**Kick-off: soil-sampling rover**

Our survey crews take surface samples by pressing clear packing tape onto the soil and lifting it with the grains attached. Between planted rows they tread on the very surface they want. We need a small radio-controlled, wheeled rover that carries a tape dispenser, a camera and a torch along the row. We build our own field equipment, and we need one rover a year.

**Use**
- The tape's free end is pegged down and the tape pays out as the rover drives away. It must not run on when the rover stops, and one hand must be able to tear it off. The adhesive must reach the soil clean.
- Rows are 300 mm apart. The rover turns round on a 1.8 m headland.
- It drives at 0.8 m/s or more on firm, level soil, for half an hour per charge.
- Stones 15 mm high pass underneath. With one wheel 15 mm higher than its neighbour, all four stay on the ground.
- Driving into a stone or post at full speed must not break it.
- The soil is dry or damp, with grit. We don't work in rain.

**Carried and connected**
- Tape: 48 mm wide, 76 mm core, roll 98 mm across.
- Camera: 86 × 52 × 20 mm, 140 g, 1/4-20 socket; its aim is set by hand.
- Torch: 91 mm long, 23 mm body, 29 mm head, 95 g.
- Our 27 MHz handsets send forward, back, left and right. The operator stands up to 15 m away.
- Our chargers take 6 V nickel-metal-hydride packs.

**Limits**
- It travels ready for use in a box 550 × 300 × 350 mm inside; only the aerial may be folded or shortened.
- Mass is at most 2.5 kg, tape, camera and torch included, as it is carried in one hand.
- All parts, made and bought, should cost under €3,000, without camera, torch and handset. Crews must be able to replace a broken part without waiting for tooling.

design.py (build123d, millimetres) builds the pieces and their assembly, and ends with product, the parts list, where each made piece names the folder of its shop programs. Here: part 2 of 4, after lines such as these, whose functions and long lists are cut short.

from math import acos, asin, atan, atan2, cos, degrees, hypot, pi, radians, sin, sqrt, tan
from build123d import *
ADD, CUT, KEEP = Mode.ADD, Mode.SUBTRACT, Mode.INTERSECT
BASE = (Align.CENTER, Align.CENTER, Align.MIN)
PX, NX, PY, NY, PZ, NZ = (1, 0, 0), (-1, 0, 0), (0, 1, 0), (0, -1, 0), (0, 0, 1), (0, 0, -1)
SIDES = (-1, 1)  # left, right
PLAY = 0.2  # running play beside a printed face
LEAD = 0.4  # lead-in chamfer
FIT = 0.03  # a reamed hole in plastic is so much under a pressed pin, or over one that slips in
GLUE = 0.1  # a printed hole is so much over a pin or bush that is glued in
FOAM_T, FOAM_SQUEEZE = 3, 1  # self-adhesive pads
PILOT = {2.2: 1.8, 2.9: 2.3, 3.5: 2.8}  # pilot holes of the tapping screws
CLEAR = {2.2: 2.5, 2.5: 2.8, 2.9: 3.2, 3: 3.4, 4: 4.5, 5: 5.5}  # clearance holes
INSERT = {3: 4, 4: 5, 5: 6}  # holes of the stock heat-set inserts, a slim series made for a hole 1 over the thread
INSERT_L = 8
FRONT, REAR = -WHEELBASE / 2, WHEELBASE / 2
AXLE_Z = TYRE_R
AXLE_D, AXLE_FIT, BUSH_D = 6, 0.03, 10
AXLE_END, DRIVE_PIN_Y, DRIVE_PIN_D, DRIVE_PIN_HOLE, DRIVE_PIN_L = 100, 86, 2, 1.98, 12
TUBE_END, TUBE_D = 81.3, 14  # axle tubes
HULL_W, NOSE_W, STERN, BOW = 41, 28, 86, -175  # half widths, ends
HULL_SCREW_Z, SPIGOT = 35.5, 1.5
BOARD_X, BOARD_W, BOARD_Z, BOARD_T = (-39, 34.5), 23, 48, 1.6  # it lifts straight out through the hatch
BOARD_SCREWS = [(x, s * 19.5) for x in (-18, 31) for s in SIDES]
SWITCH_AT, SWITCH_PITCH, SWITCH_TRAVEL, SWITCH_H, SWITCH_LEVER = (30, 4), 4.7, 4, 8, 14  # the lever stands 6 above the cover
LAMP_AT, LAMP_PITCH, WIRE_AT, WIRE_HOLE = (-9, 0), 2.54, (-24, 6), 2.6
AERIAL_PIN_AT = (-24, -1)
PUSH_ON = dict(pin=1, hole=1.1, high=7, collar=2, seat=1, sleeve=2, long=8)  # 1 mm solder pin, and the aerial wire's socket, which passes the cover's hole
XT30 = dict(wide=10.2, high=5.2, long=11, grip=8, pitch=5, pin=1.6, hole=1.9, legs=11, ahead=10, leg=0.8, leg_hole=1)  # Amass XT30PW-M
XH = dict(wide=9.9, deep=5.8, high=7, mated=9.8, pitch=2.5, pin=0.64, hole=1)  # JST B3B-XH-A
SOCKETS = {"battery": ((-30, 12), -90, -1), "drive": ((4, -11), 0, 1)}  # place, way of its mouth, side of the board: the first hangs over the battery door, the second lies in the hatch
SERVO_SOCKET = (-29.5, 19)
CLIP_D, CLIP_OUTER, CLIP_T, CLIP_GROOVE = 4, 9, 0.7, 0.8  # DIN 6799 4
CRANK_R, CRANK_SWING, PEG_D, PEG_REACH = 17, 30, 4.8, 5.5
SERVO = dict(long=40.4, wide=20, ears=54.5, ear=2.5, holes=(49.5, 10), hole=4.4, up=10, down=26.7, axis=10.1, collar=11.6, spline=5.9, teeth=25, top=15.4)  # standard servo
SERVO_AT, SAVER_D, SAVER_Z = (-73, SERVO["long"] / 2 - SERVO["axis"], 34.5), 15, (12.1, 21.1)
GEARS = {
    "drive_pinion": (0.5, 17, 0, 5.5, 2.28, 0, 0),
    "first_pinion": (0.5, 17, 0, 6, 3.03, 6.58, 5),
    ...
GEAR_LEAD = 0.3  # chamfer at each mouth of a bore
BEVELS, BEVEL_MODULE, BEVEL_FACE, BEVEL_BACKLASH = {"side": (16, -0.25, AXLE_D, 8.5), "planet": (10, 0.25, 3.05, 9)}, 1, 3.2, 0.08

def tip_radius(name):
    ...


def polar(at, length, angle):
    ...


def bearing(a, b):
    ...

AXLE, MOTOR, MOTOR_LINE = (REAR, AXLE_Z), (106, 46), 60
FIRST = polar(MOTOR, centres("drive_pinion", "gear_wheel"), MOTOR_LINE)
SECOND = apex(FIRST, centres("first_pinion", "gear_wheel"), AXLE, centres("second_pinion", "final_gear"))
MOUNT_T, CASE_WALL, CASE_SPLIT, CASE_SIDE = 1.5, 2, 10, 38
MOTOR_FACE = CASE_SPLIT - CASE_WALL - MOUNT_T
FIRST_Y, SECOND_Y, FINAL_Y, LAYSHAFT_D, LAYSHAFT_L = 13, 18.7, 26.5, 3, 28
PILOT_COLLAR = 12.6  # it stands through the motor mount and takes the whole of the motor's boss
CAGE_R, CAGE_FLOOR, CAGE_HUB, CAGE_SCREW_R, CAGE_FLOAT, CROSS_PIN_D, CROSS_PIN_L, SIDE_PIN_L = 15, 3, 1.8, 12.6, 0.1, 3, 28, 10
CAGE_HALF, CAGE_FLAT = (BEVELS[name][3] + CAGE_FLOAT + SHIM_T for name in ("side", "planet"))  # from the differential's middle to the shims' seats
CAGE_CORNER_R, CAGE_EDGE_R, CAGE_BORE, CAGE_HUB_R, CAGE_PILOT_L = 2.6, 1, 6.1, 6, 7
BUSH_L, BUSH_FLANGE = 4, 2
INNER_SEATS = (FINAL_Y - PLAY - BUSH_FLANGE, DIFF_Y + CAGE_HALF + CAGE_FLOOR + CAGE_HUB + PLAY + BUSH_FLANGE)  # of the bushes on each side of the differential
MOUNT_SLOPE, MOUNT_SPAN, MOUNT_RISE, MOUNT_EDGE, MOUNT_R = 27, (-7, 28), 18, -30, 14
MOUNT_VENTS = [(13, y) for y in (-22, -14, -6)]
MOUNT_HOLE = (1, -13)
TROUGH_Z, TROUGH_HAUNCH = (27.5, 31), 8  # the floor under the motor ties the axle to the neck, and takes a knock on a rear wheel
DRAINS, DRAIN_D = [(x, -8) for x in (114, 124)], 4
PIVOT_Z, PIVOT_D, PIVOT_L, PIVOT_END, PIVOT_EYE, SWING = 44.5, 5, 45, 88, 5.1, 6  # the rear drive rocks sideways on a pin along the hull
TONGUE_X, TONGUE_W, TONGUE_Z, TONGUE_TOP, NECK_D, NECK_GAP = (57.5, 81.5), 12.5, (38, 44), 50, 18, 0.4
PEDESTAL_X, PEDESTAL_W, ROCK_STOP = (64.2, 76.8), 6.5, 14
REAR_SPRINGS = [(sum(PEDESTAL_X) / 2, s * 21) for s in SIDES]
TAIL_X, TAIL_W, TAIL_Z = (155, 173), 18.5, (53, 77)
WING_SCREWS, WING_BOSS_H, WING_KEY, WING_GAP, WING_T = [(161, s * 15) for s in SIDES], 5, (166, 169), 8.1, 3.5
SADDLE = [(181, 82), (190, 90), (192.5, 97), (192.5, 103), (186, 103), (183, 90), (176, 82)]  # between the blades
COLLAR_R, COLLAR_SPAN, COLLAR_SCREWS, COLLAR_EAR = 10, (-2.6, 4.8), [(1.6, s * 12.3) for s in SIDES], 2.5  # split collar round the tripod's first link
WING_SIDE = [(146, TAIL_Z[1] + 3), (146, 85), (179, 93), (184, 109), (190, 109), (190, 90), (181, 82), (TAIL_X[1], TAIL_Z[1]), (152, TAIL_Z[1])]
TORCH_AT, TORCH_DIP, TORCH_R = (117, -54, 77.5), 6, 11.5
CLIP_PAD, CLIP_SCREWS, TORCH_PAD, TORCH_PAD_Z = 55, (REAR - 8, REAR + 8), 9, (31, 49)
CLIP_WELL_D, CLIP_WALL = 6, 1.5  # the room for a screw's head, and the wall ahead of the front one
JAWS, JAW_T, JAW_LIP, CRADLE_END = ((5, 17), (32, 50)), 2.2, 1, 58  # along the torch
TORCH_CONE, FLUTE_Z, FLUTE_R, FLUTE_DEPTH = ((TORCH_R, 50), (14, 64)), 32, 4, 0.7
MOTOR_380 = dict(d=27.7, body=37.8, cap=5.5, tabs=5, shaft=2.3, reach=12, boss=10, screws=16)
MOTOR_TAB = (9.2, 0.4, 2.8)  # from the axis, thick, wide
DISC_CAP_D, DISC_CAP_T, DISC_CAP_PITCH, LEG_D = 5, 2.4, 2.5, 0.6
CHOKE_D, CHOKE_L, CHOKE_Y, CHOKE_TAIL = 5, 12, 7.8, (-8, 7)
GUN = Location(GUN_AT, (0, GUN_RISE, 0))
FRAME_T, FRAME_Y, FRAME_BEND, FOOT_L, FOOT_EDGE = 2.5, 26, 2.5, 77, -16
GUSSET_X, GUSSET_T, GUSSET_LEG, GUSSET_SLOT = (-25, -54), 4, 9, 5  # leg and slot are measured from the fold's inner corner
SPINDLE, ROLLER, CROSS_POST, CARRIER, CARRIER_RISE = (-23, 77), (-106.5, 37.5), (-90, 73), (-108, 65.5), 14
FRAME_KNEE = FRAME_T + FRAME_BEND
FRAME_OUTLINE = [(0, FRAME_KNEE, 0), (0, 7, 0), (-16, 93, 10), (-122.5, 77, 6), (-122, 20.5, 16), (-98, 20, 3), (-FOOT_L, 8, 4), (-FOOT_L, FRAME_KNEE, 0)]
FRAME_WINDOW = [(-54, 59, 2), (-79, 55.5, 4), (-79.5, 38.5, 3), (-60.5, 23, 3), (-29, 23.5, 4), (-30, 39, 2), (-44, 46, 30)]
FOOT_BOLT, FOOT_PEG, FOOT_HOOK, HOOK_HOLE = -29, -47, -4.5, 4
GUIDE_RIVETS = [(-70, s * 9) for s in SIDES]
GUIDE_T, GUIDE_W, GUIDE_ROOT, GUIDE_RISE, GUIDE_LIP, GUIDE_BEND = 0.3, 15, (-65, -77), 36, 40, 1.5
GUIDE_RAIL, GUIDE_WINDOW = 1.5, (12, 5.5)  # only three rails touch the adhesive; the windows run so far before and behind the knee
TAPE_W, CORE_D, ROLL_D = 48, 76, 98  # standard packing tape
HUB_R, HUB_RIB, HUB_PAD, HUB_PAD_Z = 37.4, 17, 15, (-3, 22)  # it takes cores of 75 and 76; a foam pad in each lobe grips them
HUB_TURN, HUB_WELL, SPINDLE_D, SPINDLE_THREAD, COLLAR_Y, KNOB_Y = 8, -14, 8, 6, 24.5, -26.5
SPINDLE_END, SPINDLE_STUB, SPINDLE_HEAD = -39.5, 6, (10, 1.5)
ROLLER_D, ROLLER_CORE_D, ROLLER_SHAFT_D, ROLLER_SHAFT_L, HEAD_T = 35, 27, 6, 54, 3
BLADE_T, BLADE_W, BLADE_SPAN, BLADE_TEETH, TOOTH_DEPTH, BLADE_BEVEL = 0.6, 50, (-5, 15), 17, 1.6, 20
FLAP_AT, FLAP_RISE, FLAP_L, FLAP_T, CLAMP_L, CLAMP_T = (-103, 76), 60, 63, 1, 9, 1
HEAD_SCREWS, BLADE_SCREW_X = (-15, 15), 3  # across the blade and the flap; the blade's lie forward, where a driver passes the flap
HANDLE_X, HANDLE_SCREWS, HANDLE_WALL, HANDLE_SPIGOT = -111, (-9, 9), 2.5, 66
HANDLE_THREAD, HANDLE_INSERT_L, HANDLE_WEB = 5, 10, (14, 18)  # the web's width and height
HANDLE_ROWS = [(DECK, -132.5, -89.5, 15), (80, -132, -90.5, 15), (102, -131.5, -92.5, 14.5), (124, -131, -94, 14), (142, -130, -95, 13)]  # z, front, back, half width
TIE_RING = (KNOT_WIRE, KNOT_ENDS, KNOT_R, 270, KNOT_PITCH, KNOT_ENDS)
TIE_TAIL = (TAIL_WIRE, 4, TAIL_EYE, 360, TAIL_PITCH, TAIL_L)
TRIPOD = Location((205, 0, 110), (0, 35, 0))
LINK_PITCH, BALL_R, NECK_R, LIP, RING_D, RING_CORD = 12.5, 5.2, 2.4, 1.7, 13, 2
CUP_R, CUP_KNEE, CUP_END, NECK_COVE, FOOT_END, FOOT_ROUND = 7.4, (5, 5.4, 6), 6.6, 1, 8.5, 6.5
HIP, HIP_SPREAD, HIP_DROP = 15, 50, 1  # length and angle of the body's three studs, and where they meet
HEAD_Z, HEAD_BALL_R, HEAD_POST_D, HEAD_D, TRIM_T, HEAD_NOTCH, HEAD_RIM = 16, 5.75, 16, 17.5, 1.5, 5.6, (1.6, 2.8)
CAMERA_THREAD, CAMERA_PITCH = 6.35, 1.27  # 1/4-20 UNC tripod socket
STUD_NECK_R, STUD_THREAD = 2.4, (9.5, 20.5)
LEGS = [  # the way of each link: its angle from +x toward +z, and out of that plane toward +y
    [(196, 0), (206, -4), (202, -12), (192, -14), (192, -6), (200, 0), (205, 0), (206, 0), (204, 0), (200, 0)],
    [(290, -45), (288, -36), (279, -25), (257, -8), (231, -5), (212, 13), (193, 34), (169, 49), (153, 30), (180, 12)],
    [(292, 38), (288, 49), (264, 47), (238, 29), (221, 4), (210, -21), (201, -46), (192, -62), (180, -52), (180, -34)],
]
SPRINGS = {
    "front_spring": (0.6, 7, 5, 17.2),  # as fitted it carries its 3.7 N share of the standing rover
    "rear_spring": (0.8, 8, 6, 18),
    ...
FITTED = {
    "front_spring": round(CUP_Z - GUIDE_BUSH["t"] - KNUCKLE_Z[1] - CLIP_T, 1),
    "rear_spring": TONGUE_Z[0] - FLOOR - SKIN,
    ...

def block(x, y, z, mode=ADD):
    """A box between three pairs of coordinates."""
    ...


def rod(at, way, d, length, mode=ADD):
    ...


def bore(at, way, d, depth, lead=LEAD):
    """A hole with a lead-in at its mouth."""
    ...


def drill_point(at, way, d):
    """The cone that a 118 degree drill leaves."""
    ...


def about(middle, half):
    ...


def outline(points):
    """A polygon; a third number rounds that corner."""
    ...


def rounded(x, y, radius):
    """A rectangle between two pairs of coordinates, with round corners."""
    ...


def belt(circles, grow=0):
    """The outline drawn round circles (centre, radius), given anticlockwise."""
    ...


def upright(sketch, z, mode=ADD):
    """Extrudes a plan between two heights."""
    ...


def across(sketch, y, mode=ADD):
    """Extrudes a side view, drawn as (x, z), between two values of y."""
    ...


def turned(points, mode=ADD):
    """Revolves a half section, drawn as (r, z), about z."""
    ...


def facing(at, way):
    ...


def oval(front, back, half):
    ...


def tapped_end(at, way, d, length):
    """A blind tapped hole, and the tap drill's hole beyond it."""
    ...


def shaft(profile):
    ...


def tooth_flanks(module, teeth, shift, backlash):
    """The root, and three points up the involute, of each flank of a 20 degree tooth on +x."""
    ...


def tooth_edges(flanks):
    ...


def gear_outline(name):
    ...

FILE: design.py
def gear(name):
    """The teeth stand on z = 0, and a hub lies below."""
    width, hole, hub, hub_length = GEARS[name][3:]
    upright(gear_outline(name), (0, width))
    if hub:
        turned([(0, 0), (hub / 2, 0), (hub / 2, 0.3 - hub_length), (hub / 2 - 0.3, -hub_length), (0, -hub_length)])
    for z, way in ((-hub_length, PZ), (width, NZ)):
        bore((0, 0, z), way, hole, width + hub_length, GEAR_LEAD)


def make_gear(name):
    with BuildPart() as part:
        gear(name)
    return part.part


def make_drive_pinion():
    return make_gear("drive_pinion")


def make_first_pinion():
    return make_gear("first_pinion")


def make_second_pinion():
    return make_gear("second_pinion")


def make_gear_wheel():
    return make_gear("gear_wheel")


CAGE_SCREWS = [polar((0, 0), CAGE_SCREW_R, angle) for angle in range(45, 360, 90)]


def make_final_gear():
    with BuildPart() as wheel:  # it is the lid of the differential's cage
        gear("final_gear")
        with Locations(CAGE_SCREWS):
            rod((0, 0, 0), PZ, CLEAR[2.2], GEARS["final_gear"][3], CUT)
    return wheel.part


LID_D, LID_L = GEARS["final_gear"][5:]  # the final gear's spigot
CAGE_MOUTH, CAGE_BACK, CAGE_SEAT = -CAGE_HALF - LID_L, CAGE_HALF + CAGE_FLOOR, (LID_D + 0.05, LID_L + PLAY)


def make_differential_cage():
    """z = 0 is the differential's middle, and the planets' pin lies along x. The pocket's floor and flats are milled, and seat the shims."""
    with BuildPart() as cage:
        shaft([(CAGE_R, CAGE_MOUTH), (CAGE_R, CAGE_BACK, CAGE_EDGE_R), (CAGE_HUB_R, CAGE_BACK), (CAGE_HUB_R, CAGE_BACK + CAGE_HUB)])
        with BuildSketch() as room:
            Circle(LID_D / 2)
            Rectangle(2 * CAGE_FLAT, LID_D + 1, mode=KEEP)
            fillet(room.vertices(), CAGE_CORNER_R)
        upright(room.sketch, (CAGE_MOUTH, CAGE_HALF), CUT)
        bore((0, 0, CAGE_MOUTH), PZ, *CAGE_SEAT)
        bore((0, 0, CAGE_HALF), PZ, CAGE_BORE, CAGE_FLOOR + CAGE_HUB)
        bore((CAGE_R, 0, 0), NX, CROSS_PIN_D - FIT, 2 * CAGE_R)
        with Locations(CAGE_SCREWS):
            bore((0, 0, CAGE_MOUTH), PZ, PILOT[2.2], CAGE_PILOT_L, GEAR_LEAD)
    return cage.part


def make_bevel_gear(name, mate):
    """Straight teeth that run to an apex at the origin; a gap lies on +x of the side gear, a tooth on +x of the planet."""
    teeth, shift, hole, back = BEVELS[name]
    cone, radius = atan(teeth / BEVELS[mate][0]), BEVEL_MODULE * teeth / 2
    slant, flanks = radius / sin(cone), tooth_flanks(BEVEL_MODULE, teeth / cos(cone), shift, BEVEL_BACKLASH)
    toe, sunk = 1 - BEVEL_FACE / slant, [(root[0] - 0.6, root[1]) for root, *_ in flanks]
    heel = Plane((0, 0, slant / cos(cone)), x_dir=(cos(cone), 0, -sin(cone)), z_dir=(sin(cone), 0, cos(cone)))
    section = heel * Face(Wire([*tooth_edges(flanks), *Wire.make_polygon([flanks[0][0], *sunk, flanks[1][0]], close=False).edges()]))
    root = heel.from_local_coords((hypot(*flanks[0][0]), 0))
    with BuildPart() as tooth:
        loft([section, section.transform_geometry(Matrix([[toe, 0, 0, 0], [0, toe, 0, 0], [0, 0, toe, 0]]))], ruled=True)
    with BuildPart() as wheel:
        shaft([(root.X * (toe - 0.01), root.Z * (toe - 0.01)), (root.X * 1.01, root.Z * 1.01), (root.X - 0.3, back)])
        with PolarLocations(0, teeth, start_angle=180 / teeth * (name == "side")):
            add(tooth.part)
        bore((0, 0, back), NZ, hole, back, GEAR_LEAD)
        if name == "side":
            block(about(0, SIDE_PIN_L / 2 + PLAY), about(0, DRIVE_PIN_D / 2 + 0.02), (back - DRIVE_PIN_D, back), CUT)
    return wheel.part


# Rear drive

CASE_CIRCLES = [(MOTOR, 11.5), (AXLE, tip_radius("final_gear") + 1), (SECOND, tip_radius("gear_wheel") + 1), (FIRST, tip_radius("gear_wheel") + 1)]
CASE_EARS = [(CASE_CIRCLES[0], 268), (CASE_CIRCLES[1], 310), (CASE_CIRCLES[2], 10)]
CASE_SCREWS = [polar(centre, radius + CASE_WALL + 3.9, angle) for (centre, radius), angle in CASE_EARS]  # their heads and the driver pass outside the wall
MOTOR_SCREWS = [polar(MOTOR, s * MOTOR_380["screws"] / 2, MOTOR_LINE + 90) for s in SIDES]
LAYSHAFT_Y, LAYSHAFT_FLOOR = CASE_SPLIT, CASE_SPLIT + LAYSHAFT_L + 0.6  # where their seats end in the two halves
LAYSHAFTS = [(at, y, y + GEARS["gear_wheel"][3] + GEARS[pinion][3]) for at, y, pinion in ((FIRST, FIRST_Y, "first_pinion"), (SECOND, SECOND_Y, "second_pinion"))]  # place, and the faces of its gears


def case_ears(y):
    for ((centre, radius), angle), at in zip(CASE_EARS, CASE_SCREWS):
        across(belt([(at, 3.1), (polar(centre, radius - 2, angle), 6)]), y)


def axle_tube(side, start):
    """A tube from the case to a wheel, with ribs, before it is bored."""
    tip = side * (TUBE_END - 6)
    rod((REAR, start, AXLE_Z), (0, side, 0), TUBE_D, TUBE_END - side * start)
    upright(outline([(REAR, start), (REAR + 15, start), (REAR + 6.7, tip), (REAR, tip)]), about(AXLE_Z, 1))
    extrude(Plane.YZ.offset(REAR) * outline([(start, AXLE_Z - 16), (start, AXLE_Z + 16), (tip, AXLE_Z + 6.7), (tip, AXLE_Z - 6.7)]), 1, both=True)


def axle_way(side):
    """A half axle's two bushes are pressed into the ends of one bore, which is reamed right through."""
    length = TUBE_END - side * INNER_SEATS[side > 0]
    bore((REAR, side * TUBE_END, AXLE_Z), (0, -side, 0), BUSH_D - FIT, length)
    bore((REAR, INNER_SEATS[side > 0], AXLE_Z), (0, side, 0), BUSH_D - FIT, BUSH_L)


def make_motor_case():
    wall = (CASE_SPLIT - CASE_WALL, CASE_SPLIT)
    nose, (under, floor) = (STERN + 0.6, 91.5), TROUGH_Z
    trough = [(88.5, TONGUE_Z[1]), (88.5, 34, 3), (96, under, 3), (134, under, 3), (140, 36), (138, 44), (135.5, 43), (137.5, 36.5), (133, floor),
              (nose[1] + TROUGH_HAUNCH, floor, 10), (nose[1], floor + TROUGH_HAUNCH, 10), (nose[1], TONGUE_Z[1])]
    with BuildPart() as case:
        across(belt(CASE_CIRCLES, CASE_WALL), wall)
        across(outline([(90, PIVOT_Z + NECK_D / 2), (90, 34), (96.5, 28.5), (REAR, 28.5), (TAIL_X[0] + 1, TAIL_Z[0] + 2), (TAIL_X[0] + 1, TAIL_Z[1]), (REAR, TAIL_Z[1])]), wall)
        case_ears(wall)
        across(outline(trough), (MOUNT_EDGE, CASE_SPLIT))
        block((REAR, CASE_SCREWS[1][0]), (0, CASE_SPLIT), TROUGH_Z)  # the floor runs on to the rear screw's boss
        for at in DRAINS:
            rod((*at, under), PZ, DRAIN_D, floor - under, CUT)
        axle_tube(-1, CASE_SPLIT)
        rod((REAR, wall[0], AXLE_Z), PY, 16, INNER_SEATS[0] - wall[0])
        extrude(Plane.YZ.offset(REAR) * outline([(CASE_SPLIT, 29), (CASE_SPLIT, TAIL_Z[1]), (-TAIL_W, TAIL_Z[1] - 8), (-49, AXLE_Z + 6), (-49, AXLE_Z - 9), (MOUNT_EDGE, 29)]), 1.5, both=True)  # web from the tube to the second layshaft
        # the neck and the tongue that rock in the hull
        block(nose, (-18, CASE_SPLIT), about(PIVOT_Z, NECK_D / 2 + 1))
        rod((PEDESTAL_X[1] + PLAY, 0, PIVOT_Z), PX, NECK_D, nose[0] - PEDESTAL_X[1])
        block(TONGUE_X, about(0, TONGUE_W), (TONGUE_Z[0], TONGUE_TOP))
        upright(belt([(at, 4.6) for at in REAR_SPRINGS]), TONGUE_Z)
        for x, y in REAR_SPRINGS:
            rod((x, y, TONGUE_Z[0]), NZ, 5.6, 2.5)
        block((PEDESTAL_X[0] - PLAY, PEDESTAL_X[1] + PLAY), about(0, PEDESTAL_W + 1.3), (TONGUE_Z[0], TONGUE_TOP), CUT)
        bore((TONGUE_X[0], 0, PIVOT_Z), PX, PIVOT_EYE, PIVOT_END - TONGUE_X[0])
        drill_point((PIVOT_END, 0, PIVOT_Z), PX, PIVOT_EYE)
        # the tail, under which two legs of the tripod are bent
        across(outline([(TAIL_X[0], TAIL_Z[0], 2), (TAIL_X[1], TAIL_Z[0], 3), (TAIL_X[1], TAIL_Z[1], 1), (TAIL_X[0], TAIL_Z[1], 1)]), about(0, TAIL_W))
        block((TAIL_X[0] + 2, TAIL_X[1]), about(0, TAIL_W - 2), (TAIL_Z[0] + 3.5, TAIL_Z[1] - 9), CUT)
        across(outline([(REAR, AXLE_Z + 4.5), (REAR + 5, AXLE_Z + 2), (TAIL_X[0] + 1, TAIL_Z[0] + 2), (TAIL_X[0] + 1, TAIL_Z[1] - 2), (REAR, TAIL_Z[1] - 9)]), (-TAIL_W, CASE_WALL - TAIL_W))
        block((WING_KEY[0] - PLAY / 2, WING_KEY[1] + PLAY / 2), about(0, TAIL_W), (TAIL_Z[1] - SPIGOT - PLAY, TAIL_Z[1]), CUT)
        for x, y in WING_SCREWS:
            bore((x, y, TAIL_Z[1]), NZ, PILOT[2.9], 9)
        # pad for the torch clip
        block(about(REAR, 11.5), about(TORCH_AT[1], 5), (AXLE_Z - 2, CLIP_PAD))
        block(about(REAR, 11.5), about(TORCH_AT[1], 5 + PLAY), (CLIP_PAD, CLIP_PAD + 5), CUT)
        for x in CLIP_SCREWS:
            bore((x, TORCH_AT[1], CLIP_PAD), NZ, PILOT[2.9], 8)
        axle_way(-1)
        for (x, z), shoulder, _ in LAYSHAFTS:
            rod((x, CASE_SPLIT, z), PY, 6.5, shoulder - PLAY - CASE_SPLIT)
            bore((x, shoulder - PLAY, z), NY, LAYSHAFT_D - FIT, shoulder - PLAY - LAYSHAFT_Y, GEAR_LEAD)
            drill_point((x, LAYSHAFT_Y, z), NY, LAYSHAFT_D - FIT)
        for x, z in CASE_SCREWS:
            rod((x, CASE_SPLIT, z), NY, 6.2, 10)
            bore((x, CASE_SPLIT, z), NY, PILOT[2.9], 10)
        rod((MOTOR[0], wall[0], MOTOR[1]), NY, PILOT_COLLAR, MOUNT_T - PLAY)
        bore((MOTOR[0], MOTOR_FACE + PLAY, MOTOR[1]), PY, MOTOR_380["boss"] + FIT, MOUNT_T + CASE_WALL, 0.3)
        for x, z in MOTOR_SCREWS:
            rod((x, wall[0], z), PY, CLEAR[2.5], CASE_WALL, CUT)
    return case.part


def make_gear_case():
    inside, dome = CASE_SIDE - 2.5, INNER_SEATS[1] + 2.5
    with BuildPart() as case:
        across(belt(CASE_CIRCLES, CASE_WALL), (CASE_SPLIT, CASE_SIDE))
        fillet(case.edges().group_by(Axis.Y)[-1], 2)
        rod((REAR, inside, AXLE_Z), PY, 2 * (CAGE_R + 1 + CASE_WALL), dome - inside)  # over the differential
        fillet(case.edges().group_by(Axis.Y)[-1], 1.5)
        case_ears((CASE_SPLIT, CASE_SPLIT + 4.5))
        axle_tube(1, dome)
        across(belt(CASE_CIRCLES), (CASE_SPLIT, inside), CUT)
        rod((REAR, inside, AXLE_Z), PY, 2 * (CAGE_R + 1), INNER_SEATS[1] - inside, CUT)
        axle_way(1)
        for (x, z), _, shoulder in LAYSHAFTS:  # the layshafts dowel the two halves
            rod((x, shoulder + PLAY, z), PY, 6.5, LAYSHAFT_FLOOR + 2.5 - shoulder)
            bore((x, shoulder + PLAY, z), PY, LAYSHAFT_D + FIT, LAYSHAFT_FLOOR - shoulder - PLAY, GEAR_LEAD)
            drill_point((x, LAYSHAFT_FLOOR, z), PY, LAYSHAFT_D + FIT)
        for x, z in CASE_SCREWS:
            rod((x, CASE_SPLIT, z), PY, CLEAR[2.9], 4.5, CUT)
    return case.part


def mount_flange():
    """The motor mount's upright leg: the motor's axis at the origin, x along the slope of the lid."""
    knee = MOUNT_RISE - MOUNT_T
    with BuildSketch() as flange:
        Circle(MOUNT_R)
        add(outline([(MOUNT_SPAN[0], 0), (10, -9), (MOUNT_SPAN[1], knee - 4), (MOUNT_SPAN[1], knee), (MOUNT_SPAN[0], knee)]))
        Circle(PILOT_COLLAR / 2 + PLAY, mode=CUT)
        SlotCenterToCenter(MOTOR_380["screws"], CLEAR[2.5], rotation=MOTOR_LINE + 90 - MOUNT_SLOPE, mode=CUT)
    return flange.sketch


def mount_lid():
    """The bright lid over the motor, which also draws off its heat."""
    with BuildSketch() as lid:
        add(outline([(MOUNT_SPAN[0], MOTOR_FACE - MOUNT_T), (MOUNT_SPAN[0], MOUNT_EDGE, 2), (MOUNT_SPAN[1], MOUNT_EDGE, 2), (MOUNT_SPAN[1], MOTOR_FACE - MOUNT_T)]))
        with Locations(MOUNT_HOLE):
            Circle(3, mode=CUT)
        with Locations(MOUNT_VENTS):
            SlotOverall(9, 2, mode=CUT)
    return lid.sketch


def fold(x, centre, radius, thickness, start):
    """A right-angled bend along x; its centre is given as (y, z), and it runs on from the angle start."""
    inner, outer = polar(centre, radius, start), polar(centre, radius + thickness, start)
    section = Face(Wire.make_polygon([(x[0], *inner), (x[1], *inner), (x[1], *outer), (x[0], *outer)]))
    revolve(section, Axis((0, *centre), PX), 90)


def make_motor_mount():
    with BuildPart() as mount:
        across(mount_flange(), (MOTOR_FACE, MOTOR_FACE + MOUNT_T))
        fold(MOUNT_SPAN, (MOTOR_FACE - MOUNT_T, MOUNT_RISE - MOUNT_T), MOUNT_T, MOUNT_T, 0)
        upright(mount_lid(), (MOUNT_RISE, MOUNT_RISE + MOUNT_T))
    return mount.part


def collar_plane():
    """Through the middle of the tripod's first forward link, with x along it."""
    angle = LEGS[0][0][0]
    (ax, az), (ux, uz) = polar((0, 0), 1, angle), polar((0, 0), 1, angle - 90)
    return Plane(leg_places(0)[0].position, x_dir=(ax, 0, az), z_dir=(ux, 0, uz))


def collar_half(way, ear):
    with BuildPart() as half:
        rod((COLLAR_SPAN[0], 0, 0), PX, 2 * COLLAR_R, COLLAR_SPAN[1] - COLLAR_SPAN[0])
        chamfer(half.edges().filter_by(GeomType.CIRCLE), 1.2)
        block(COLLAR_SPAN, about(0, COLLAR_R), (0, -way * COLLAR_R), CUT)
        upright(belt([(at, 3.1) for at in COLLAR_SCREWS]), sorted((0, way * ear)))
    return half.part


def collar_room():
    """It follows both cones of the link, and squeezes the rubber ring between them."""
    ring, groove = RING_D / 2 + RING_CORD - 0.4, RING_CORD / 2 + PLAY
    with BuildPart() as room:
        shaft([(COLLAR_R - 2, COLLAR_SPAN[0] - 4), (COLLAR_R - 2, COLLAR_SPAN[0]), (6.2, COLLAR_SPAN[0]), (ring, -groove), (ring, groove), (5.8, COLLAR_SPAN[1]), (WING_GAP - 0.1, COLLAR_SPAN[1]), (WING_GAP - 0.1, LINK_PITCH)])
    return Rot(0, 90, 0) * room.part


def make_wing_stay():
    with BuildPart() as stay:
        for y in ((-WING_GAP - WING_T, -WING_GAP), (WING_GAP, WING_GAP + WING_T)):
            across(outline([(x, z, 1.5 * (z > TAIL_Z[1])) for x, z in WING_SIDE]), y)
        for s in SIDES:
            pocket = (s * (WING_GAP + WING_T - 1.2), s * (WING_GAP + WING_T))
            across(outline([(166, 82), (166, 87.5), (180.5, 91), (182.5, 96), (188, 96), (188, 91), (180, 84)]), sorted(pocket), CUT)
        across(outline(SADDLE), about(0, WING_GAP))
        with Locations(collar_plane()):  # the lower half of the collar
            add(collar_half(-1, 9))
            block(about(0, COLLAR_R), about(0, TAIL_W), (0, COLLAR_R), CUT)
            add(collar_room(), mode=CUT)
            for x, y in COLLAR_SCREWS:
                bore((x, y, 0), NZ, PILOT[2.9], 8)
        block(TAIL_X, about(0, WING_GAP), (TAIL_Z[1], TAIL_Z[1] + 2.5))
        block(WING_KEY, about(0, WING_GAP), (TAIL_Z[1] - SPIGOT, TAIL_Z[1]))
        for x, y in WING_SCREWS:
            upright(belt([((x, y), 3.3), ((x, y * 0.8), 3.3)]), (TAIL_Z[1], TAIL_Z[1] + WING_BOSS_H))
            rod((x, y, TAIL_Z[1]), PZ, CLEAR[2.9], WING_BOSS_H, CUT)
    return stay.part


def make_leg_clamp():
    with BuildPart() as clamp:  # the upper half of the collar
        add(collar_half(1, COLLAR_EAR))
        add(collar_room(), mode=CUT)
        for x, y in COLLAR_SCREWS:
            rod((x, y, 0), PZ, CLEAR[2.9], COLLAR_EAR, CUT)
            rod((x, y, COLLAR_EAR), PZ, 5.8, COLLAR_R, CUT)
    return clamp.part


TORCH = Plane(TORCH_AT, x_dir=PY, z_dir=(cos(radians(TORCH_DIP)), 0, -sin(radians(TORCH_DIP))))
UNDER_TORCH, CLIP_SEAT = TORCH.location * Rot(0, 0, -90), CLIP_PAD + 3


def make_torch_clip():
    """The torch snaps in from above. Its cone seats in the cradle's end, a rib in each front jaw stands in a flute, and a foam pad lifts it against the lips."""
    (_, knee), (head_r, head_z) = TORCH_CONE
    end_r, mouth = TORCH_R + (head_r - TORCH_R) * (CRADLE_END - knee) / (head_z - knee), TORCH_R - JAW_LIP
    lip = sqrt(TORCH_R**2 - mouth**2)
    with BuildPart() as cradle:
        shaft([(TORCH_R + JAW_T, JAWS[0][0]), (TORCH_R + JAW_T, knee), (end_r + JAW_T, CRADLE_END)])
        for z, top in (((0, CRADLE_END), lip + 2), ((JAWS[0][1], JAWS[1][0]), -7), ((JAWS[1][1], CRADLE_END), -7)):
            block(about(0, 20), (top, 20), z, CUT)
    with BuildPart() as room:
        shaft([(TORCH_R, 0), *TORCH_CONE])
        upright(outline([(s * x, y) for s in SIDES for x, y in [(mouth, 0), (mouth, lip + 0.5), (mouth + 0.8, lip + 2)][::s]]), (0, knee))
        for s in SIDES:
            rod((s * (TORCH_R + FLUTE_R - FLUTE_DEPTH), 0, FLUTE_Z + 0.1), PZ, 2 * FLUTE_R - 0.1, 10, CUT)
    keel, nose = TORCH.from_local_coords((0, -TORCH_R - 1, knee)), CLIP_SCREWS[0] - CLIP_WELL_D / 2 - CLIP_WALL
    with BuildPart() as clip:
        add(TORCH.location * cradle.part)
        across(outline([(nose, CLIP_PAD), (REAR + 11.5, CLIP_PAD), (keel.X, keel.Z - 3.5), (keel.X, keel.Z), (nose, TORCH_AT[2] - TORCH_R)]), about(TORCH_AT[1], 5))
        with Locations(TORCH):
            block(about(0, TORCH_PAD / 2 + 2), (-TORCH_R - FOAM_T - 0.5, -TORCH_R), (TORCH_PAD_Z[0] - 1.5, TORCH_PAD_Z[1] + 1.5))
        add(TORCH.location * room.part, mode=CUT)
        add(UNDER_TORCH * make_torch_pad(PLAY), mode=CUT)
        for x in CLIP_SCREWS:
            rod((x, TORCH_AT[1], CLIP_PAD), PZ, CLEAR[2.9], 5, CUT)
            rod((x, TORCH_AT[1], CLIP_SEAT), PZ, CLIP_WELL_D, 15, CUT)
    return clip.part


# Tape gun

CARRIER_PLANE = Plane((CARRIER[0], 0, CARRIER[1]), x_dir=(-cos(radians(CARRIER_RISE)), 0, sin(radians(CARRIER_RISE))), z_dir=(sin(radians(CARRIER_RISE)), 0, cos(radians(CARRIER_RISE))))
FLAP_PLANE = Plane((FLAP_AT[0], 0, FLAP_AT[1]), x_dir=(cos(radians(FLAP_RISE)), 0, sin(radians(FLAP_RISE))), z_dir=(-sin(radians(FLAP_RISE)), 0, cos(radians(FLAP_RISE))))
TAB = (10, 3.5)  # the blade carrier's tab in the frame's slot


def make_handle():
    flange = GUN * Pos(0, 0, -4.5)
    with BuildPart() as handle:
        rows = [Pos(0, 0, z) * oval(*row) for z, *row in HANDLE_ROWS]
        loft(rows)
        fillet(handle.faces().sort_by(Axis.Z)[0].edges(), 1)
        loft([rows[-1], GUN * Pos(0, 0, -12) * oval(-51.3, -14.3, 13.1), GUN * Pos(0, 0, -7.5) * oval(-54, -10.5, 13.6), flange * oval(-60, -4, 14.4)])
        extrude(flange * rounded((-62, -2), about(0, 15), 8), 4.5)
        revolve(Plane.XZ * outline([(-121, 122), (-129.5, 122), (-133.8, 127.5, 1.5), (-129, 133), (-121, 133)]), Axis((-121, 0, 0), PZ))  # finger rest
        loft([Pos(0, 0, z) * oval(front + HANDLE_WALL, back - HANDLE_WALL, half - HANDLE_WALL) for z, front, back, half in HANDLE_ROWS], mode=CUT)
        # a web over the deck's spigot takes the two screws
        _, front, back, half = HANDLE_ROWS[1]
        upright(oval(front + 1.5, back - 1.5, half - 1.5) & rounded((front, back), about(0, HANDLE_WEB[0] / 2), 0), (HANDLE_SPIGOT, HANDLE_SPIGOT + HANDLE_WEB[1]))
        for x in HANDLE_SCREWS:
            bore((HANDLE_X + x, 0, HANDLE_SPIGOT), PZ, INSERT[HANDLE_THREAD], HANDLE_INSERT_L + 2, 0.3)
        with Locations(GUN):
            rod((FOOT_PEG, 0, 0), PZ, 3.8, FRAME_T + 0.5)
            bore((FOOT_BOLT, 0, 0), NZ, INSERT[HANDLE_THREAD], HANDLE_INSERT_L + 2, 0.3)
            block((FOOT_HOOK - 3, 0), about(0, 3), (-6, 0), CUT)
    return handle.part


def frame_side():
    with BuildSketch() as side:
        add(outline(FRAME_OUTLINE))
        add(outline(FRAME_WINDOW), mode=CUT)
        with Locations(ROLLER, CROSS_POST):
            Circle(CLEAR[4] / 2, mode=CUT)
        with Locations(SPINDLE):
            Circle(SPINDLE_STUB / 2 + 0.05, mode=CUT)
        with Locations(CARRIER):
            Rectangle(TAB[0] + 0.4, TAB[1] + 0.4, rotation=-CARRIER_RISE, mode=CUT)
    return side.sketch


def frame_foot():
    heel = FRAME_Y - FRAME_BEND
    with BuildSketch() as foot:
        add(outline([(0, heel), (0, FOOT_EDGE, 3), (-FOOT_L, FOOT_EDGE, 3), (-FOOT_L, heel)]))
        for at, d in (((FOOT_BOLT, 0), CLEAR[5]), ((FOOT_PEG, 0), 4), ((FOOT_HOOK, 0), HOOK_HOLE), *((at, 2.6) for at in GUIDE_RIVETS)):
            with Locations(at):
                Circle(d / 2, mode=CUT)
    return foot.sketch

def make_frame():
    with BuildPart() as frame:
        upright(frame_foot(), (0, FRAME_T))
        fold((-FOOT_L, 0), (FRAME_Y - FRAME_BEND, FRAME_KNEE), FRAME_BEND, FRAME_T, -90)
        across(frame_side(), (FRAME_Y, FRAME_Y + FRAME_T))
        for x in GUSSET_X:
            block(about(x, (GUSSET_T + PLAY) / 2), (FRAME_Y - GUSSET_SLOT, FRAME_Y + FRAME_T), (0, FRAME_T + GUSSET_SLOT), CUT)
    return frame.part


def gusset_plan():
    """The fold's inner corner is the origin. The tongue stands in the frame's slot, and leaves a dent outside."""
    root, tip = GUSSET_SLOT - PLAY / 2, GUSSET_SLOT - PLAY / 2 - FRAME_T
    half = [(-GUSSET_LEG, 1), (-GUSSET_LEG, 0), (-root, 0), (-tip, -FRAME_T)]
    return outline(half + [(-y, -x) for x, y in half[::-1]])


def make_gusset():
    with BuildPart() as gusset:  # welded in, as a brake presses no darts into a fold
        upright(gusset_plan(), (0, GUSSET_T))
    return gusset.part


SPINDLE_PROFILE = [(2.4, SPINDLE_END), (SPINDLE_THREAD / 2, SPINDLE_END + 0.6), (SPINDLE_THREAD / 2, HUB_WELL + 1), (SPINDLE_D / 2 - LEAD, HUB_WELL + 1), (SPINDLE_D / 2, HUB_WELL + 1 + LEAD),
                   (SPINDLE_D / 2, COLLAR_Y), (6, COLLAR_Y), (6, FRAME_Y), (SPINDLE_STUB / 2, FRAME_Y)]
SPINDLE_THREAD_END = KNOB_Y + 1.5


def make_spindle():
    outside, (head_d, head_h) = FRAME_Y + FRAME_T, SPINDLE_HEAD
    with BuildPart() as spindle:  # riveted to the frame
        shaft(SPINDLE_PROFILE + [(SPINDLE_STUB / 2, outside), (head_d / 2, outside), (head_d / 2, outside + head_h, head_h - 0.2)])
        drill_point((0, 0, outside + head_h), NZ, 3)  # the punch's dimple
    return spindle.part


def hub_section(radius, inset=0):
    """Three lobes with hollow flanks."""
    with BuildSketch() as section:
        Circle(radius)
        with PolarLocations(66, 3, start_angle=60):
            Circle(43.5 + inset, mode=CUT)
    return section.sketch


def make_tape_hub():
    face, wall = -TAPE_W / 2, 1.8
    with BuildPart() as hub:
        upright(hub_section(HUB_R), (face, -face))
        with BuildPart():  # two ribs on each lobe centre the core, and bite into one that is small
            for angle in (lobe + s * HUB_RIB for lobe in (0, 120, 240) for s in SIDES):
                extrude(Rot(0, 0, angle) * rounded((HUB_R - 1, CORE_D), about(0, 0.8), 0), -face, both=True)
            Cylinder(CORE_D / 2 + 0.04, TAPE_W, mode=KEEP)
        upright(hub_section(CORE_D / 2 + 2), (-face, 1.2 - face))  # lips for the core to seat on
        turned([(CORE_D / 2 - 2.5, face), (CORE_D / 2 + 1, face), (CORE_D / 2 + 1, face + 28)], CUT)  # lead-in for the roll
        upright(hub_section(CORE_D / 2 - 4.2, wall), (face + 2.5, FRAME_Y), CUT)
        with PolarLocations(0, 3):
            add(make_hub_pad(PLAY), mode=CUT)
        rod((0, 0, face), PZ, 13, COLLAR_Y - face)
        rod((0, 0, face), PZ, 17, HUB_WELL + 3 - face)
        for angle in (60, 180, 300):
            extrude(Rot(0, 0, angle) * Pos(0, 0, face + 1) * rounded((5, 21.5), about(0, 0.75), 0), COLLAR_Y - face - 2)
        bore((0, 0, face), PZ, 13, HUB_WELL - face)
        bore((0, 0, COLLAR_Y), NZ, SPINDLE_D + PLAY, TAPE_W)
    return hub.part


KNOB_H, KNOB_FLOOR = 10, 4
KNOB_OFF, KNOB_HOME = 360 * (KNOB_Y - KNOB_FLOOR - SPINDLE_END), 360 * (-TAPE_W / 2 - KNOB_Y)  # degrees until it leaves its thread, and until it meets the hub


def make_brake_knob():
    with BuildPart() as knob:
        turned([(0, 0), (13.5, 0), (13.5, 3), (12, KNOB_H, 1.5), (0, KNOB_H)])
        with Locations((0, 0, 3)):
            with PolarLocations(13.6, 14):
                Cylinder(1.5, KNOB_H, align=BASE, mode=CUT)
        with BuildSketch(Plane.XY.offset(KNOB_FLOOR)):
            RegularPolygon(5.05, 6, major_radius=False)  # for an M6 lock nut
        extrude(amount=KNOB_H, mode=CUT)
        bore((0, 0, 0), PZ, SPINDLE_THREAD + 0.5, KNOB_H)
    return knob.part


def make_cutter_head():
    plate = (-FRAME_Y - HEAD_T, -FRAME_Y)
    flap_top = polar(FLAP_AT, CLAMP_L + 1, FLAP_RISE)
    with BuildPart() as head:
        across(belt([(ROLLER, 15), ((-89.5, 77), 5), ((-119.5, 74.5), 2.5)]), plate)
        fillet(head.edges().group_by(Axis.Y)[0], 1)
        across(outline([(*FLAP_AT, 0.5), (-97, 69, 2), (-85, 68, 4), (-85, 79, 5), (-93, 84.5, 2), (*flap_top, 0.5)]), about(0, FRAME_Y))
        with Locations(CARRIER_PLANE):
            block((-TAB[0] / 2 - 1, BLADE_SCREW_X + 4), about(0, FRAME_Y), (-4.5, TAB[1] / 2))
            block(about(0, TAB[0] / 2), (-FRAME_Y - FRAME_T + 0.3, 0), about(0, TAB[1] / 2))
            for y in HEAD_SCREWS:
                bore((BLADE_SCREW_X, y, TAB[1] / 2), NZ, PILOT[2.2], 7, 0.3)
        with Locations(FLAP_PLANE):
            for y in HEAD_SCREWS:
                bore((CLAMP_L / 2, y, 0), NZ, PILOT[2.2], 6, 0.3)
        rod((ROLLER[0], -FRAME_Y, ROLLER[1]), PY, 11, FRAME_Y - TAPE_W / 2 - 0.3)
        bore((ROLLER[0], -TAPE_W / 2 - 0.3, ROLLER[1]), NY, ROLLER_SHAFT_D + GLUE, ROLLER_SHAFT_L - FRAME_Y - TAPE_W / 2 - 0.3, 0.3)
        bore((CROSS_POST[0], FRAME_Y, CROSS_POST[1]), NY, INSERT[4], INSERT_L + 2, 0.3)
    return head.part


ROLLER_SHAFT_PROFILE = [(ROLLER_SHAFT_D / 2 - 0.3, 0), (ROLLER_SHAFT_D / 2, 0.3), (ROLLER_SHAFT_D / 2, ROLLER_SHAFT_L - 0.3), (ROLLER_SHAFT_D / 2 - 0.3, ROLLER_SHAFT_L)]
ROLLER_THREAD, ROLLER_THREAD_L = 4, 10


def make_roller_shaft():
    with BuildPart() as pin:
        shaft(ROLLER_SHAFT_PROFILE)
        tapped_end((0, 0, ROLLER_SHAFT_L), NZ, ROLLER_THREAD, ROLLER_THREAD_L)
    return pin.part


def make_roller_core():
    with BuildPart() as core:
        Cylinder(ROLLER_CORE_D / 2, TAPE_W)
        chamfer(core.edges().filter_by(GeomType.CIRCLE), 0.6)
        with PolarLocations(8.4, 6):
            Cylinder(3.2, TAPE_W, mode=CUT)
        rod((0, 0, 0), PZ, 9, FRAME_Y - 0.3)
        bore((0, 0, FRAME_Y - 0.3), NZ, ROLLER_SHAFT_D + 0.25, 2 * FRAME_Y)
    return core.part


def make_roller_sleeve():
    with BuildPart() as sleeve:
        Cylinder(ROLLER_D / 2, TAPE_W)
        Cylinder(ROLLER_CORE_D / 2, TAPE_W, mode=CUT)
    return sleeve.part


def blade_plan():
    back, tip = BLADE_SPAN
    teeth = [(tip - TOOTH_DEPTH * (k % 2 == 0), BLADE_W * (k / (2 * BLADE_TEETH) - 0.5)) for k in range(2 * BLADE_TEETH + 1)]
    with BuildSketch() as plan:
        add(outline([(back, BLADE_W / 2, 1), (back, -BLADE_W / 2, 1), *teeth]))
        with Locations([(BLADE_SCREW_X, y) for y in HEAD_SCREWS]):
            Circle(CLEAR[2.2] / 2, mode=CUT)
    return plan.sketch


def make_blade():
    tip = BLADE_SPAN[1]
    with BuildPart() as blade:
        upright(blade_plan(), (0, BLADE_T))
        across(outline([(tip, 0), (tip, 1), polar((tip, 0), 3, 180 - BLADE_BEVEL)]), about(0, BLADE_W), CUT)
    return blade.part


def flap_plan(length, radius):
    with BuildSketch() as plan:
        with Locations((length / 2, 0)):
            RectangleRounded(length, BLADE_W, radius)
        with Locations([(CLAMP_L / 2, y) for y in HEAD_SCREWS]):
            Circle(CLEAR[2.2] / 2, mode=CUT)
    return plan.sketch


def make_flap():
    with BuildPart() as flap:
        upright(flap_plan(FLAP_L, 3), (0, FLAP_T))
    return flap.part


def make_flap_clamp():
    with BuildPart() as clamp:
        upright(flap_plan(CLAMP_L, 2), (0, CLAMP_T))
    return clamp.part


# The tape guide is a leaf that rises from the foot until its knee bears on the roller.
GUIDE_FIRST = (GUIDE_ROOT[1], FRAME_T + GUIDE_T + GUIDE_BEND)  # centre of its first bend
_start = polar(GUIDE_FIRST, 2 * GUIDE_BEND + GUIDE_T, 270 - GUIDE_RISE)
_span, _off = hypot(ROLLER[0] - _start[0], ROLLER[1] - _start[1]), radians(180 - GUIDE_RISE - bearing(_start, ROLLER))
GUIDE_ARM = _span * cos(_off) - sqrt((ROLLER_D / 2 + GUIDE_BEND + GUIDE_T) ** 2 - (_span * sin(_off)) ** 2)
GUIDE_KNEE, GUIDE_TIP = polar(_start, GUIDE_ARM, 180 - GUIDE_RISE), 8
GUIDE_WINDOWS = [sorted((s * GUIDE_RAIL / 2, s * (GUIDE_W - GUIDE_RAIL))) for s in SIDES]


def make_tape_guide():
    lip, faces = 180 - GUIDE_RISE + GUIDE_LIP, []
    with BuildPart() as guide:
        with BuildSketch(Plane.XZ):
            with BuildLine():
                for depth in (0, GUIDE_T):
                    first = [polar(GUIDE_FIRST, GUIDE_BEND + depth, 270 - GUIDE_RISE * k / 2) for k in range(3)]
                    knee = [polar(GUIDE_KNEE, GUIDE_BEND + GUIDE_T - depth, 90 - GUIDE_RISE + GUIDE_LIP * k / 2) for k in range(3)]
                    ends = (GUIDE_ROOT[0], first[0][1]), polar(knee[2], GUIDE_TIP, lip)
                    Line(ends[0], first[0])
                    ThreePointArc(first)
                    Line(first[2], knee[0])
                    ThreePointArc(knee)
                    Line(knee[2], ends[1])
                    faces.append(ends)
                for a, b in zip(*faces):
                    Line(a, b)
            make_face()
        extrude(amount=GUIDE_W, both=True)
        start, end = polar(GUIDE_KNEE, -GUIDE_WINDOW[0], 180 - GUIDE_RISE), polar(GUIDE_KNEE, GUIDE_WINDOW[1], lip)
        window = outline([start, polar(start, GUIDE_TIP, 90 - GUIDE_RISE), polar(end, GUIDE_TIP, lip - 90), end])
        for y in GUIDE_WINDOWS:
            across(window, y, CUT)
        for x, y in GUIDE_RIVETS:
            rod((x, y, 0), PZ, 2.6, 5, CUT)
    return guide.part


# Stay


def wire(d, lead, radius, angle, pitch, tail):
    """A wire that comes along +y, winds about z from +x, and leaves straight."""
    coil = Edge.make_helix(pitch, pitch * angle / 360, radius)
    with BuildPart() as part:
        with BuildSketch(Plane(coil @ 0, z_dir=coil % 0)):
            Circle(d / 2)
        sweep(path=coil)
        for end, length, way in ((0, lead, -90), (1, tail, angle + 90)):
            extrude(part.faces().filter_by(GeomType.PLANE).sort_by_distance(coil @ end)[0], length, dir=(*polar((0, 0), 1, way), 0))
    return part.part


def make_tie_ring():
    return wire(*TIE_RING)


def make_tie_tail():
    return wire(*TIE_TAIL)


def make_spring(name):
    gauge, outer = SPRINGS[name][:2]
    with BuildPart() as spring:
        Cylinder(outer / 2, FITTED[name], align=BASE)
        Cylinder(outer / 2 - gauge, FITTED[name], align=BASE, mode=CUT)
    return spring.part


def make_hooked_spring(name):
    (gauge, outer), length = SPRINGS[name][:2], FITTED[name]
    mean = outer - gauge
    with BuildPart() as hook:
        with BuildLine(Plane.XZ):
            FilletPolyline([(-mean / 2, outer), (-mean / 2, 0), (mean / 2, 0), (mean / 2, outer)], radius=mean / 2 - 0.1)
        with BuildSketch(Plane.XY.offset(outer)):
            with Locations((-mean / 2, 0)):
                Circle(0.45 * gauge)
        sweep()
    with BuildPart() as spring:
        add(make_ring(outer - 2 * gauge, outer, length - 2 * mean, mean))
        add([hook.part, hook.part.mirror(Plane.XY.offset(length / 2))])
    return spring.part


def make_front_spring():
    return make_spring("front_spring")


def make_rear_spring():
    return make_spring("rear_spring")


def make_brake_spring():
    return make_spring("brake_spring")


def make_long_stay_spring():
    return make_hooked_spring("long_stay_spring")


def make_short_stay_spring():
    return make_hooked_spring("short_stay_spring")


# Tripod, bought whole


def ball(at, way, radius, mode=ADD):
    with Locations(Plane(at, z_dir=way)):
        Sphere(radius, mode=mode)


def socket(top):
    """A link's cup about the origin, with the groove for its grip ring; top is the outline above the groove."""
    groove, mouth_r, mouth_z = RING_CORD / 2, sqrt(BALL_R**2 - LIP**2), -LIP - LEAD
    turned([(0, mouth_z), (mouth_r + 1.1, mouth_z), (CUP_R, -groove - 0.2), (CUP_R, -groove), (RING_D / 2, -groove), (RING_D / 2, groove), (CUP_R, groove), *top])


def make_leg_link():
    with BuildPart() as link:
        socket([CUP_KNEE, (NECK_R, CUP_END, NECK_COVE), (NECK_R, LINK_PITCH - 2), (0, LINK_PITCH - 2)])
        ball((0, 0, LINK_PITCH), PZ, BALL_R)
        fillet(link.edges().filter_by(GeomType.CIRCLE).sort_by_distance((NECK_R, 0, LINK_PITCH - sqrt(BALL_R**2 - NECK_R**2))).filter_by(Plane.XY)[0], NECK_COVE)
    return link.part


def make_leg_foot():
    with BuildPart() as foot:
        socket([(CUP_R, FOOT_END, FOOT_ROUND), (0, FOOT_END)])
    return foot.part


def hip_way(k):
    """The way of the body's k-th stud: forward, left and right."""
    return Vector(*polar((0, 0), sin(radians(HIP_SPREAD)), 180 + 120 * k), -cos(radians(HIP_SPREAD)))


def head_notch(width):
    """The stud drops into it for upright shots."""
    across(belt([((0, HEAD_Z), width / 2), ((0, HEAD_Z + 10), width / 2)]), (0, HEAD_D), CUT)


def make_tripod_body():
    post, (rim, top) = HEAD_POST_D / 2, (HEAD_Z + z for z in HEAD_RIM)
    with BuildPart() as body:  # its top is the socket of the ball head
        shaft([(2.2, -9.5), (HEAD_D / 2, -1.2), (HEAD_D / 2, 0), (post, 0), (post, rim), (HEAD_D / 2 + 0.3, rim), (HEAD_D / 2 + 0.3, top, 0.4)])
        ball((0, 0, HEAD_Z), PZ, HEAD_BALL_R, CUT)
        head_notch(HEAD_NOTCH)
        for k in range(3):
            rod(Vector(0, 0, -HIP_DROP) + hip_way(k) * 3, hip_way(k), 2 * NECK_R, HIP - 4)
            ball(Vector(0, 0, -HIP_DROP) + hip_way(k) * HIP, hip_way(k), BALL_R)
    return body.part


def make_head_sleeve():
    with BuildPart() as sleeve:  # a steel band that keeps the socket tight on the ball
        add(make_ring(HEAD_POST_D, HEAD_D, HEAD_Z + HEAD_RIM[0] - TRIM_T, TRIM_T))
        head_notch(HEAD_NOTCH + 4)
    return sleeve.part


def make_trim_ring():
    with BuildPart() as ring:
        rod((0, 0, 0), PZ, HEAD_D + 0.4, TRIM_T)
        rod((0, 0, 0), PZ, HEAD_POST_D, TRIM_T, CUT)
    return ring.part


def make_ball_stud():
    start, end = STUD_THREAD
    with BuildPart() as stud:
        Sphere(HEAD_BALL_R)
        shaft([(STUD_NECK_R, 0), (STUD_NECK_R, start - 0.8), (CAMERA_THREAD / 2, start), (CAMERA_THREAD / 2, end - 0.8), (STUD_NECK_R, end)])
    return stud.part


DISC_D, DISC_T, DISC_CHAMFER = 18, 5, 1


def make_camera_disc():
    with BuildPart() as disc:  # knurled; it is run up the stud to lock the camera
        Cylinder(DISC_D / 2, DISC_T, align=BASE)
        chamfer(disc.edges().group_by(Axis.Z)[0], DISC_CHAMFER)
        with PolarLocations(DISC_D / 2 + 0.2, 24):
            Cylinder(0.6, DISC_T, align=BASE, mode=CUT)
        Cylinder(CAMERA_THREAD / 2, DISC_T, align=BASE, mode=CUT)
    return disc.part


def leg_places(k):
    at, places = (TRIPOD * Pos(Vector(0, 0, -HIP_DROP) + hip_way(k) * HIP)).position, []
    for angle, aside in LEGS[k]:
        x, z = polar((0, 0), cos(radians(aside)), angle)
        way = Vector(x, sin(radians(aside)), z)
        places.append(facing(at, way))
        at += way * LINK_PITCH
    return places


def make_tripod():
    link, foot = make_leg_link(), make_leg_foot()
    with BuildPart() as tripod:  # each link is a friction ball joint, and the legs stay as they are bent
        add(TRIPOD * make_tripod_body())
        for *places, last in map(leg_places, range(len(LEGS))):
            add([place * link for place in places] + [last * foot])
    return tripod.part


# Board


def socket_pins(name):
    """Minus, then plus, as moulded: plus is on the left when one looks down on the socket with its mouth away."""
    at, way, side = SOCKETS[name]
    return [polar(at, s * XT30["pitch"] / 2, way + side * 90) for s in SIDES]


def socket_legs(name):
    at, way, _ = SOCKETS[name]
    return [polar(polar(at, XT30["ahead"], way), s * XT30["legs"] / 2, way + 90) for s in SIDES]


SWITCH_PINS = [(SWITCH_AT[0], SWITCH_AT[1] + k * SWITCH_PITCH) for k in (-1, 0, 1)]
LAMP_PINS = [(LAMP_AT[0] + s * LAMP_PITCH / 2, LAMP_AT[1]) for s in SIDES]
SERVO_PINS = [(SERVO_SOCKET[0] + k * XH["pitch"], SERVO_SOCKET[1]) for k in (-1, 0, 1)]
BOARD_HOLES = [*((at, 2.5) for at in BOARD_SCREWS), *((at, 1.6) for at in SWITCH_PINS), *((at, 0.9) for at in LAMP_PINS), (AERIAL_PIN_AT, PUSH_ON["hole"]),
               *((at, XH["hole"]) for at in SERVO_PINS), *((at, XT30["hole"]) for name in SOCKETS for at in socket_pins(name)),
               *((at, XT30["leg_hole"]) for name in SOCKETS for at in socket_legs(name))]


def make_board():
    with BuildPart() as board:
        block(BOARD_X, about(0, BOARD_W), (0, BOARD_T))
        for at, d in BOARD_HOLES:
            rod((*at, 0), PZ, d, BOARD_T, CUT)
    return board.part


# Bought parts


def make_screw(d, length, head, high, pointed=False):
    """A pan head with a cross recess."""
    tip = [(0.1 * d, -length), (d / 2, 0.8 * d - length)] if pointed else [(0.38 * d, -length), (d / 2, 0.12 * d - length)]
    with BuildPart() as screw:
        shaft([*tip, (d / 2, 0), (head / 2, 0), (head / 2, high, 0.55 * high)])
        with Locations((0, 0, high)):
            for angle in (0, 90):
                Box(head / 2, 0.2 * d, high, rotation=(0, 0, angle), mode=CUT)
    return screw.part


def make_cap_screw(d, length, head, key):
    with BuildPart() as screw:
        shaft([(0.38 * d, -length), (d / 2, 0.12 * d - length), (d / 2, 0), (head / 2, 0), (head / 2, d, 0.5)])
        with BuildSketch(Plane.XY.offset(d)):
            RegularPolygon(key / 2, 6, major_radius=False)
        extrude(amount=-d / 2, mode=CUT)
    return screw.part


def make_ring(hole, outer, length, start=0):
    """A washer, bush or insert."""
    with BuildPart() as ring:
        rod((0, 0, start), PZ, outer, length)
        rod((0, 0, start), PZ, hole, length, CUT)
    return ring.part


def make_flanged_bush(hole, d, long, flange, t):
    with BuildPart() as bush:
        turned([(hole / 2, -long), (d / 2 - 0.3, -long), (d / 2, 0.3 - long), (d / 2, 0), (flange / 2, 0), (flange / 2, t), (hole / 2 + 0.3, t), (hole / 2, t - 0.3)])
    return bush.part


def make_dowel(d, length):
    with BuildPart() as pin:
        Cylinder(d / 2, length, align=BASE)
        chamfer(pin.edges().filter_by(GeomType.CIRCLE), d / 10)
    return pin.part


def make_e_clip():
    with BuildPart() as clip:
        Cylinder(CLIP_OUTER / 2, CLIP_T, align=BASE)
        Cylinder(CLIP_D / 2, CLIP_T, align=BASE, mode=CUT)
        block((0, CLIP_OUTER), about(0, 0.41 * CLIP_D), (0, CLIP_T), CUT)
    return clip.part


def make_lock_nut():
    with BuildPart() as nut:
        with BuildSketch():
            RegularPolygon(5, 6, major_radius=False)
        extrude(amount=5.2)
        turned([(0, 5.2), (4.7, 5.2), (4, 7), (0, 7)])
        Cylinder(SPINDLE_THREAD / 2, 7, align=BASE, mode=CUT)
    return nut.part


def make_rivet(grip):
    with BuildPart() as rivet:
        shaft([(2.2, -grip - 1.5, 1.45), (2.2, -grip), (1.25, -grip), (1.25, 0), (2.2, 0), (2.2, 1.5, 1.45)])
    return rivet.part


def make_o_ring(hole, cord):
    with BuildPart() as ring:
        Torus((hole + cord) / 2, cord / 2)
    return ring.part


def make_motor(motor):
    """The can's front lies on z = 0, and the shaft points to +z. It has no vents to let soil in."""
    with BuildPart() as can:
        rod((0, 0, 0), NZ, motor["d"], motor["body"] - motor["cap"])
        fillet(can.faces().sort_by(Axis.Z)[-1].edges(), 0.9)
        rod((0, 0, -motor["body"]), PZ, motor["d"] - 1, motor["cap"])
        rod((0, 0, 0), PZ, motor["boss"], 2)
        rod((0, 0, -3), PZ, motor["shaft"] + 0.04, 5, CUT)
        rod((0, 0, -motor["body"]), NZ, motor["boss"], motor["tabs"] / 2)
        for s in SIDES:
            block(about(s * MOTOR_TAB[0], MOTOR_TAB[1] / 2), about(0, MOTOR_TAB[2] / 2), (-motor["body"] - motor["tabs"], -motor["body"]))
            rod((s * motor["screws"] / 2, 0, 0), NZ, 2.5, 3, CUT)
    return can.part


def make_motor_shaft(motor):
    with BuildPart() as spindle:
        rod((0, 0, -2.9), PZ, motor["shaft"], motor["reach"] + 2.9)
        chamfer(spindle.edges().group_by(Axis.Z)[-1], 0.2)
    return spindle.part


def leg(*points):
    """A suppressor's bent wire."""
    with BuildPart() as bent:
        with BuildLine():
            FilletPolyline(points, radius=LEG_D)
        with BuildSketch(Plane(points[0], z_dir=Vector(points[1]) - Vector(points[0]))):
            Circle(LEG_D / 2)
        sweep()
    add(bent.part)


def ceramic_disc(at, way):
    with BuildPart(Plane(at, z_dir=way)) as disc:
        Cylinder(DISC_CAP_D / 2, DISC_CAP_T)
        fillet(disc.edges().filter_by(GeomType.CIRCLE), 0.8)
    add(disc.part)


TAB_INSIDE, TAB_OUTSIDE = about(MOTOR_TAB[0], (MOTOR_TAB[1] + LEG_D) / 2)  # where a leg lies on a tab; z = 0 is the end cap's face


def make_brush_capacitor():
    z = MOTOR_380["tabs"] - LEG_D
    with BuildPart() as capacitor:  # from tab to tab
        ceramic_disc((0, 2, z), PZ)
        for s in SIDES:
            leg((s * DISC_CAP_PITCH / 2, 1, z), (s * DISC_CAP_PITCH / 2, -2, z), (s * TAB_INSIDE, -2, z), (s * TAB_INSIDE, MOTOR_TAB[2] / 2, z))
    return capacitor.part


def make_can_capacitor():
    can, z = (MOTOR_380["d"] + LEG_D) / 2, MOTOR_380["tabs"]
    with BuildPart() as capacitor:  # from a tab to the can
        ceramic_disc((can - DISC_CAP_PITCH / 2, 0, z), PY)
        rod((can, 0, z), NZ, LEG_D, z + MOTOR_380["cap"] + 4)
        leg((can - DISC_CAP_PITCH, 0, z), (can - DISC_CAP_PITCH, 0, 1), (TAB_OUTSIDE, 0, 1), (TAB_OUTSIDE, -2, 1))
    return capacitor.part


def make_choke():
    end, z = CHOKE_L / 2, CHOKE_D / 2
    with BuildPart() as choke:  # between a tab and its lead
        rod((-end, CHOKE_Y, z), PX, CHOKE_D, CHOKE_L)
        fillet(choke.edges().filter_by(GeomType.CIRCLE), 0.8)
        leg((end, CHOKE_Y, z), (TAB_OUTSIDE, CHOKE_Y, z), (TAB_OUTSIDE, -MOTOR_TAB[2] / 2, z))
        leg((-end, CHOKE_Y, z), (CHOKE_TAIL[0], CHOKE_Y, z), (CHOKE_TAIL[0], CHOKE_Y, CHOKE_TAIL[1]))
    return choke.part


def make_servo():
    """The underside of its ears lies on z = 0, and the output's axis is z."""
    middle, flanks = SERVO["axis"] - SERVO["long"] / 2, about(0, SERVO["wide"] / 2)
    with BuildPart() as case:
        upright(rounded(about(middle, SERVO["long"] / 2), flanks, 1), (-SERVO["down"], SERVO["up"]))
        upright(rounded(about(middle, SERVO["ears"] / 2), flanks, 1.6), (0, SERVO["ear"]))
        upright(belt([((0, 0), 6.5), ((-8, 0), 5)]), (SERVO["up"], SERVO["collar"]))
        rod((0, 0, SERVO["collar"]), NZ, SERVO["spline"] + 0.04, 2, CUT)
        with GridLocations(*SERVO["holes"], 2, 2):
            rod((middle, 0, 0), PZ, SERVO["hole"], SERVO["ear"], CUT)
    return case.part


def servo_spline():
    points = 2 * SERVO["teeth"]
    return outline([polar((0, 0), SERVO["spline"] / 2 - 0.3 * (k % 2), 360 * k / points) for k in range(points)])


def make_servo_output():
    with BuildPart() as output:
        rod((0, 0, SERVO["collar"] - 1.9), PZ, SERVO["spline"], SAVER_Z[0] - SERVO["collar"] + 1.7)
        upright(servo_spline(), (SAVER_Z[0] - PLAY, SERVO["top"]))
        rod((0, 0, SERVO["top"]), NZ, 3, 4.8, CUT)
    return output.part


def make_servo_saver():
    with BuildPart() as saver:  # the sprung cam in its hub gives way when a wheel is struck
        rod((0, 0, SAVER_Z[0]), PZ, SAVER_D, SAVER_Z[1] - SAVER_Z[0])
        upright(belt([((0, 0), 6), ((CRANK_R, 0), 3.3)]), (SAVER_Z[1] - 5, SAVER_Z[1]))
        upright(servo_spline(), (SAVER_Z[0], SERVO["top"]), CUT)
        rod((0, 0, SERVO["top"]), PZ, CLEAR[3], 2, CUT)
        rod((0, 0, SERVO["top"] + 2), PZ, 6.5, 5, CUT)
        rod((CRANK_R, 0, SAVER_Z[1]), NZ, 3, 5, CUT)
    return saver.part
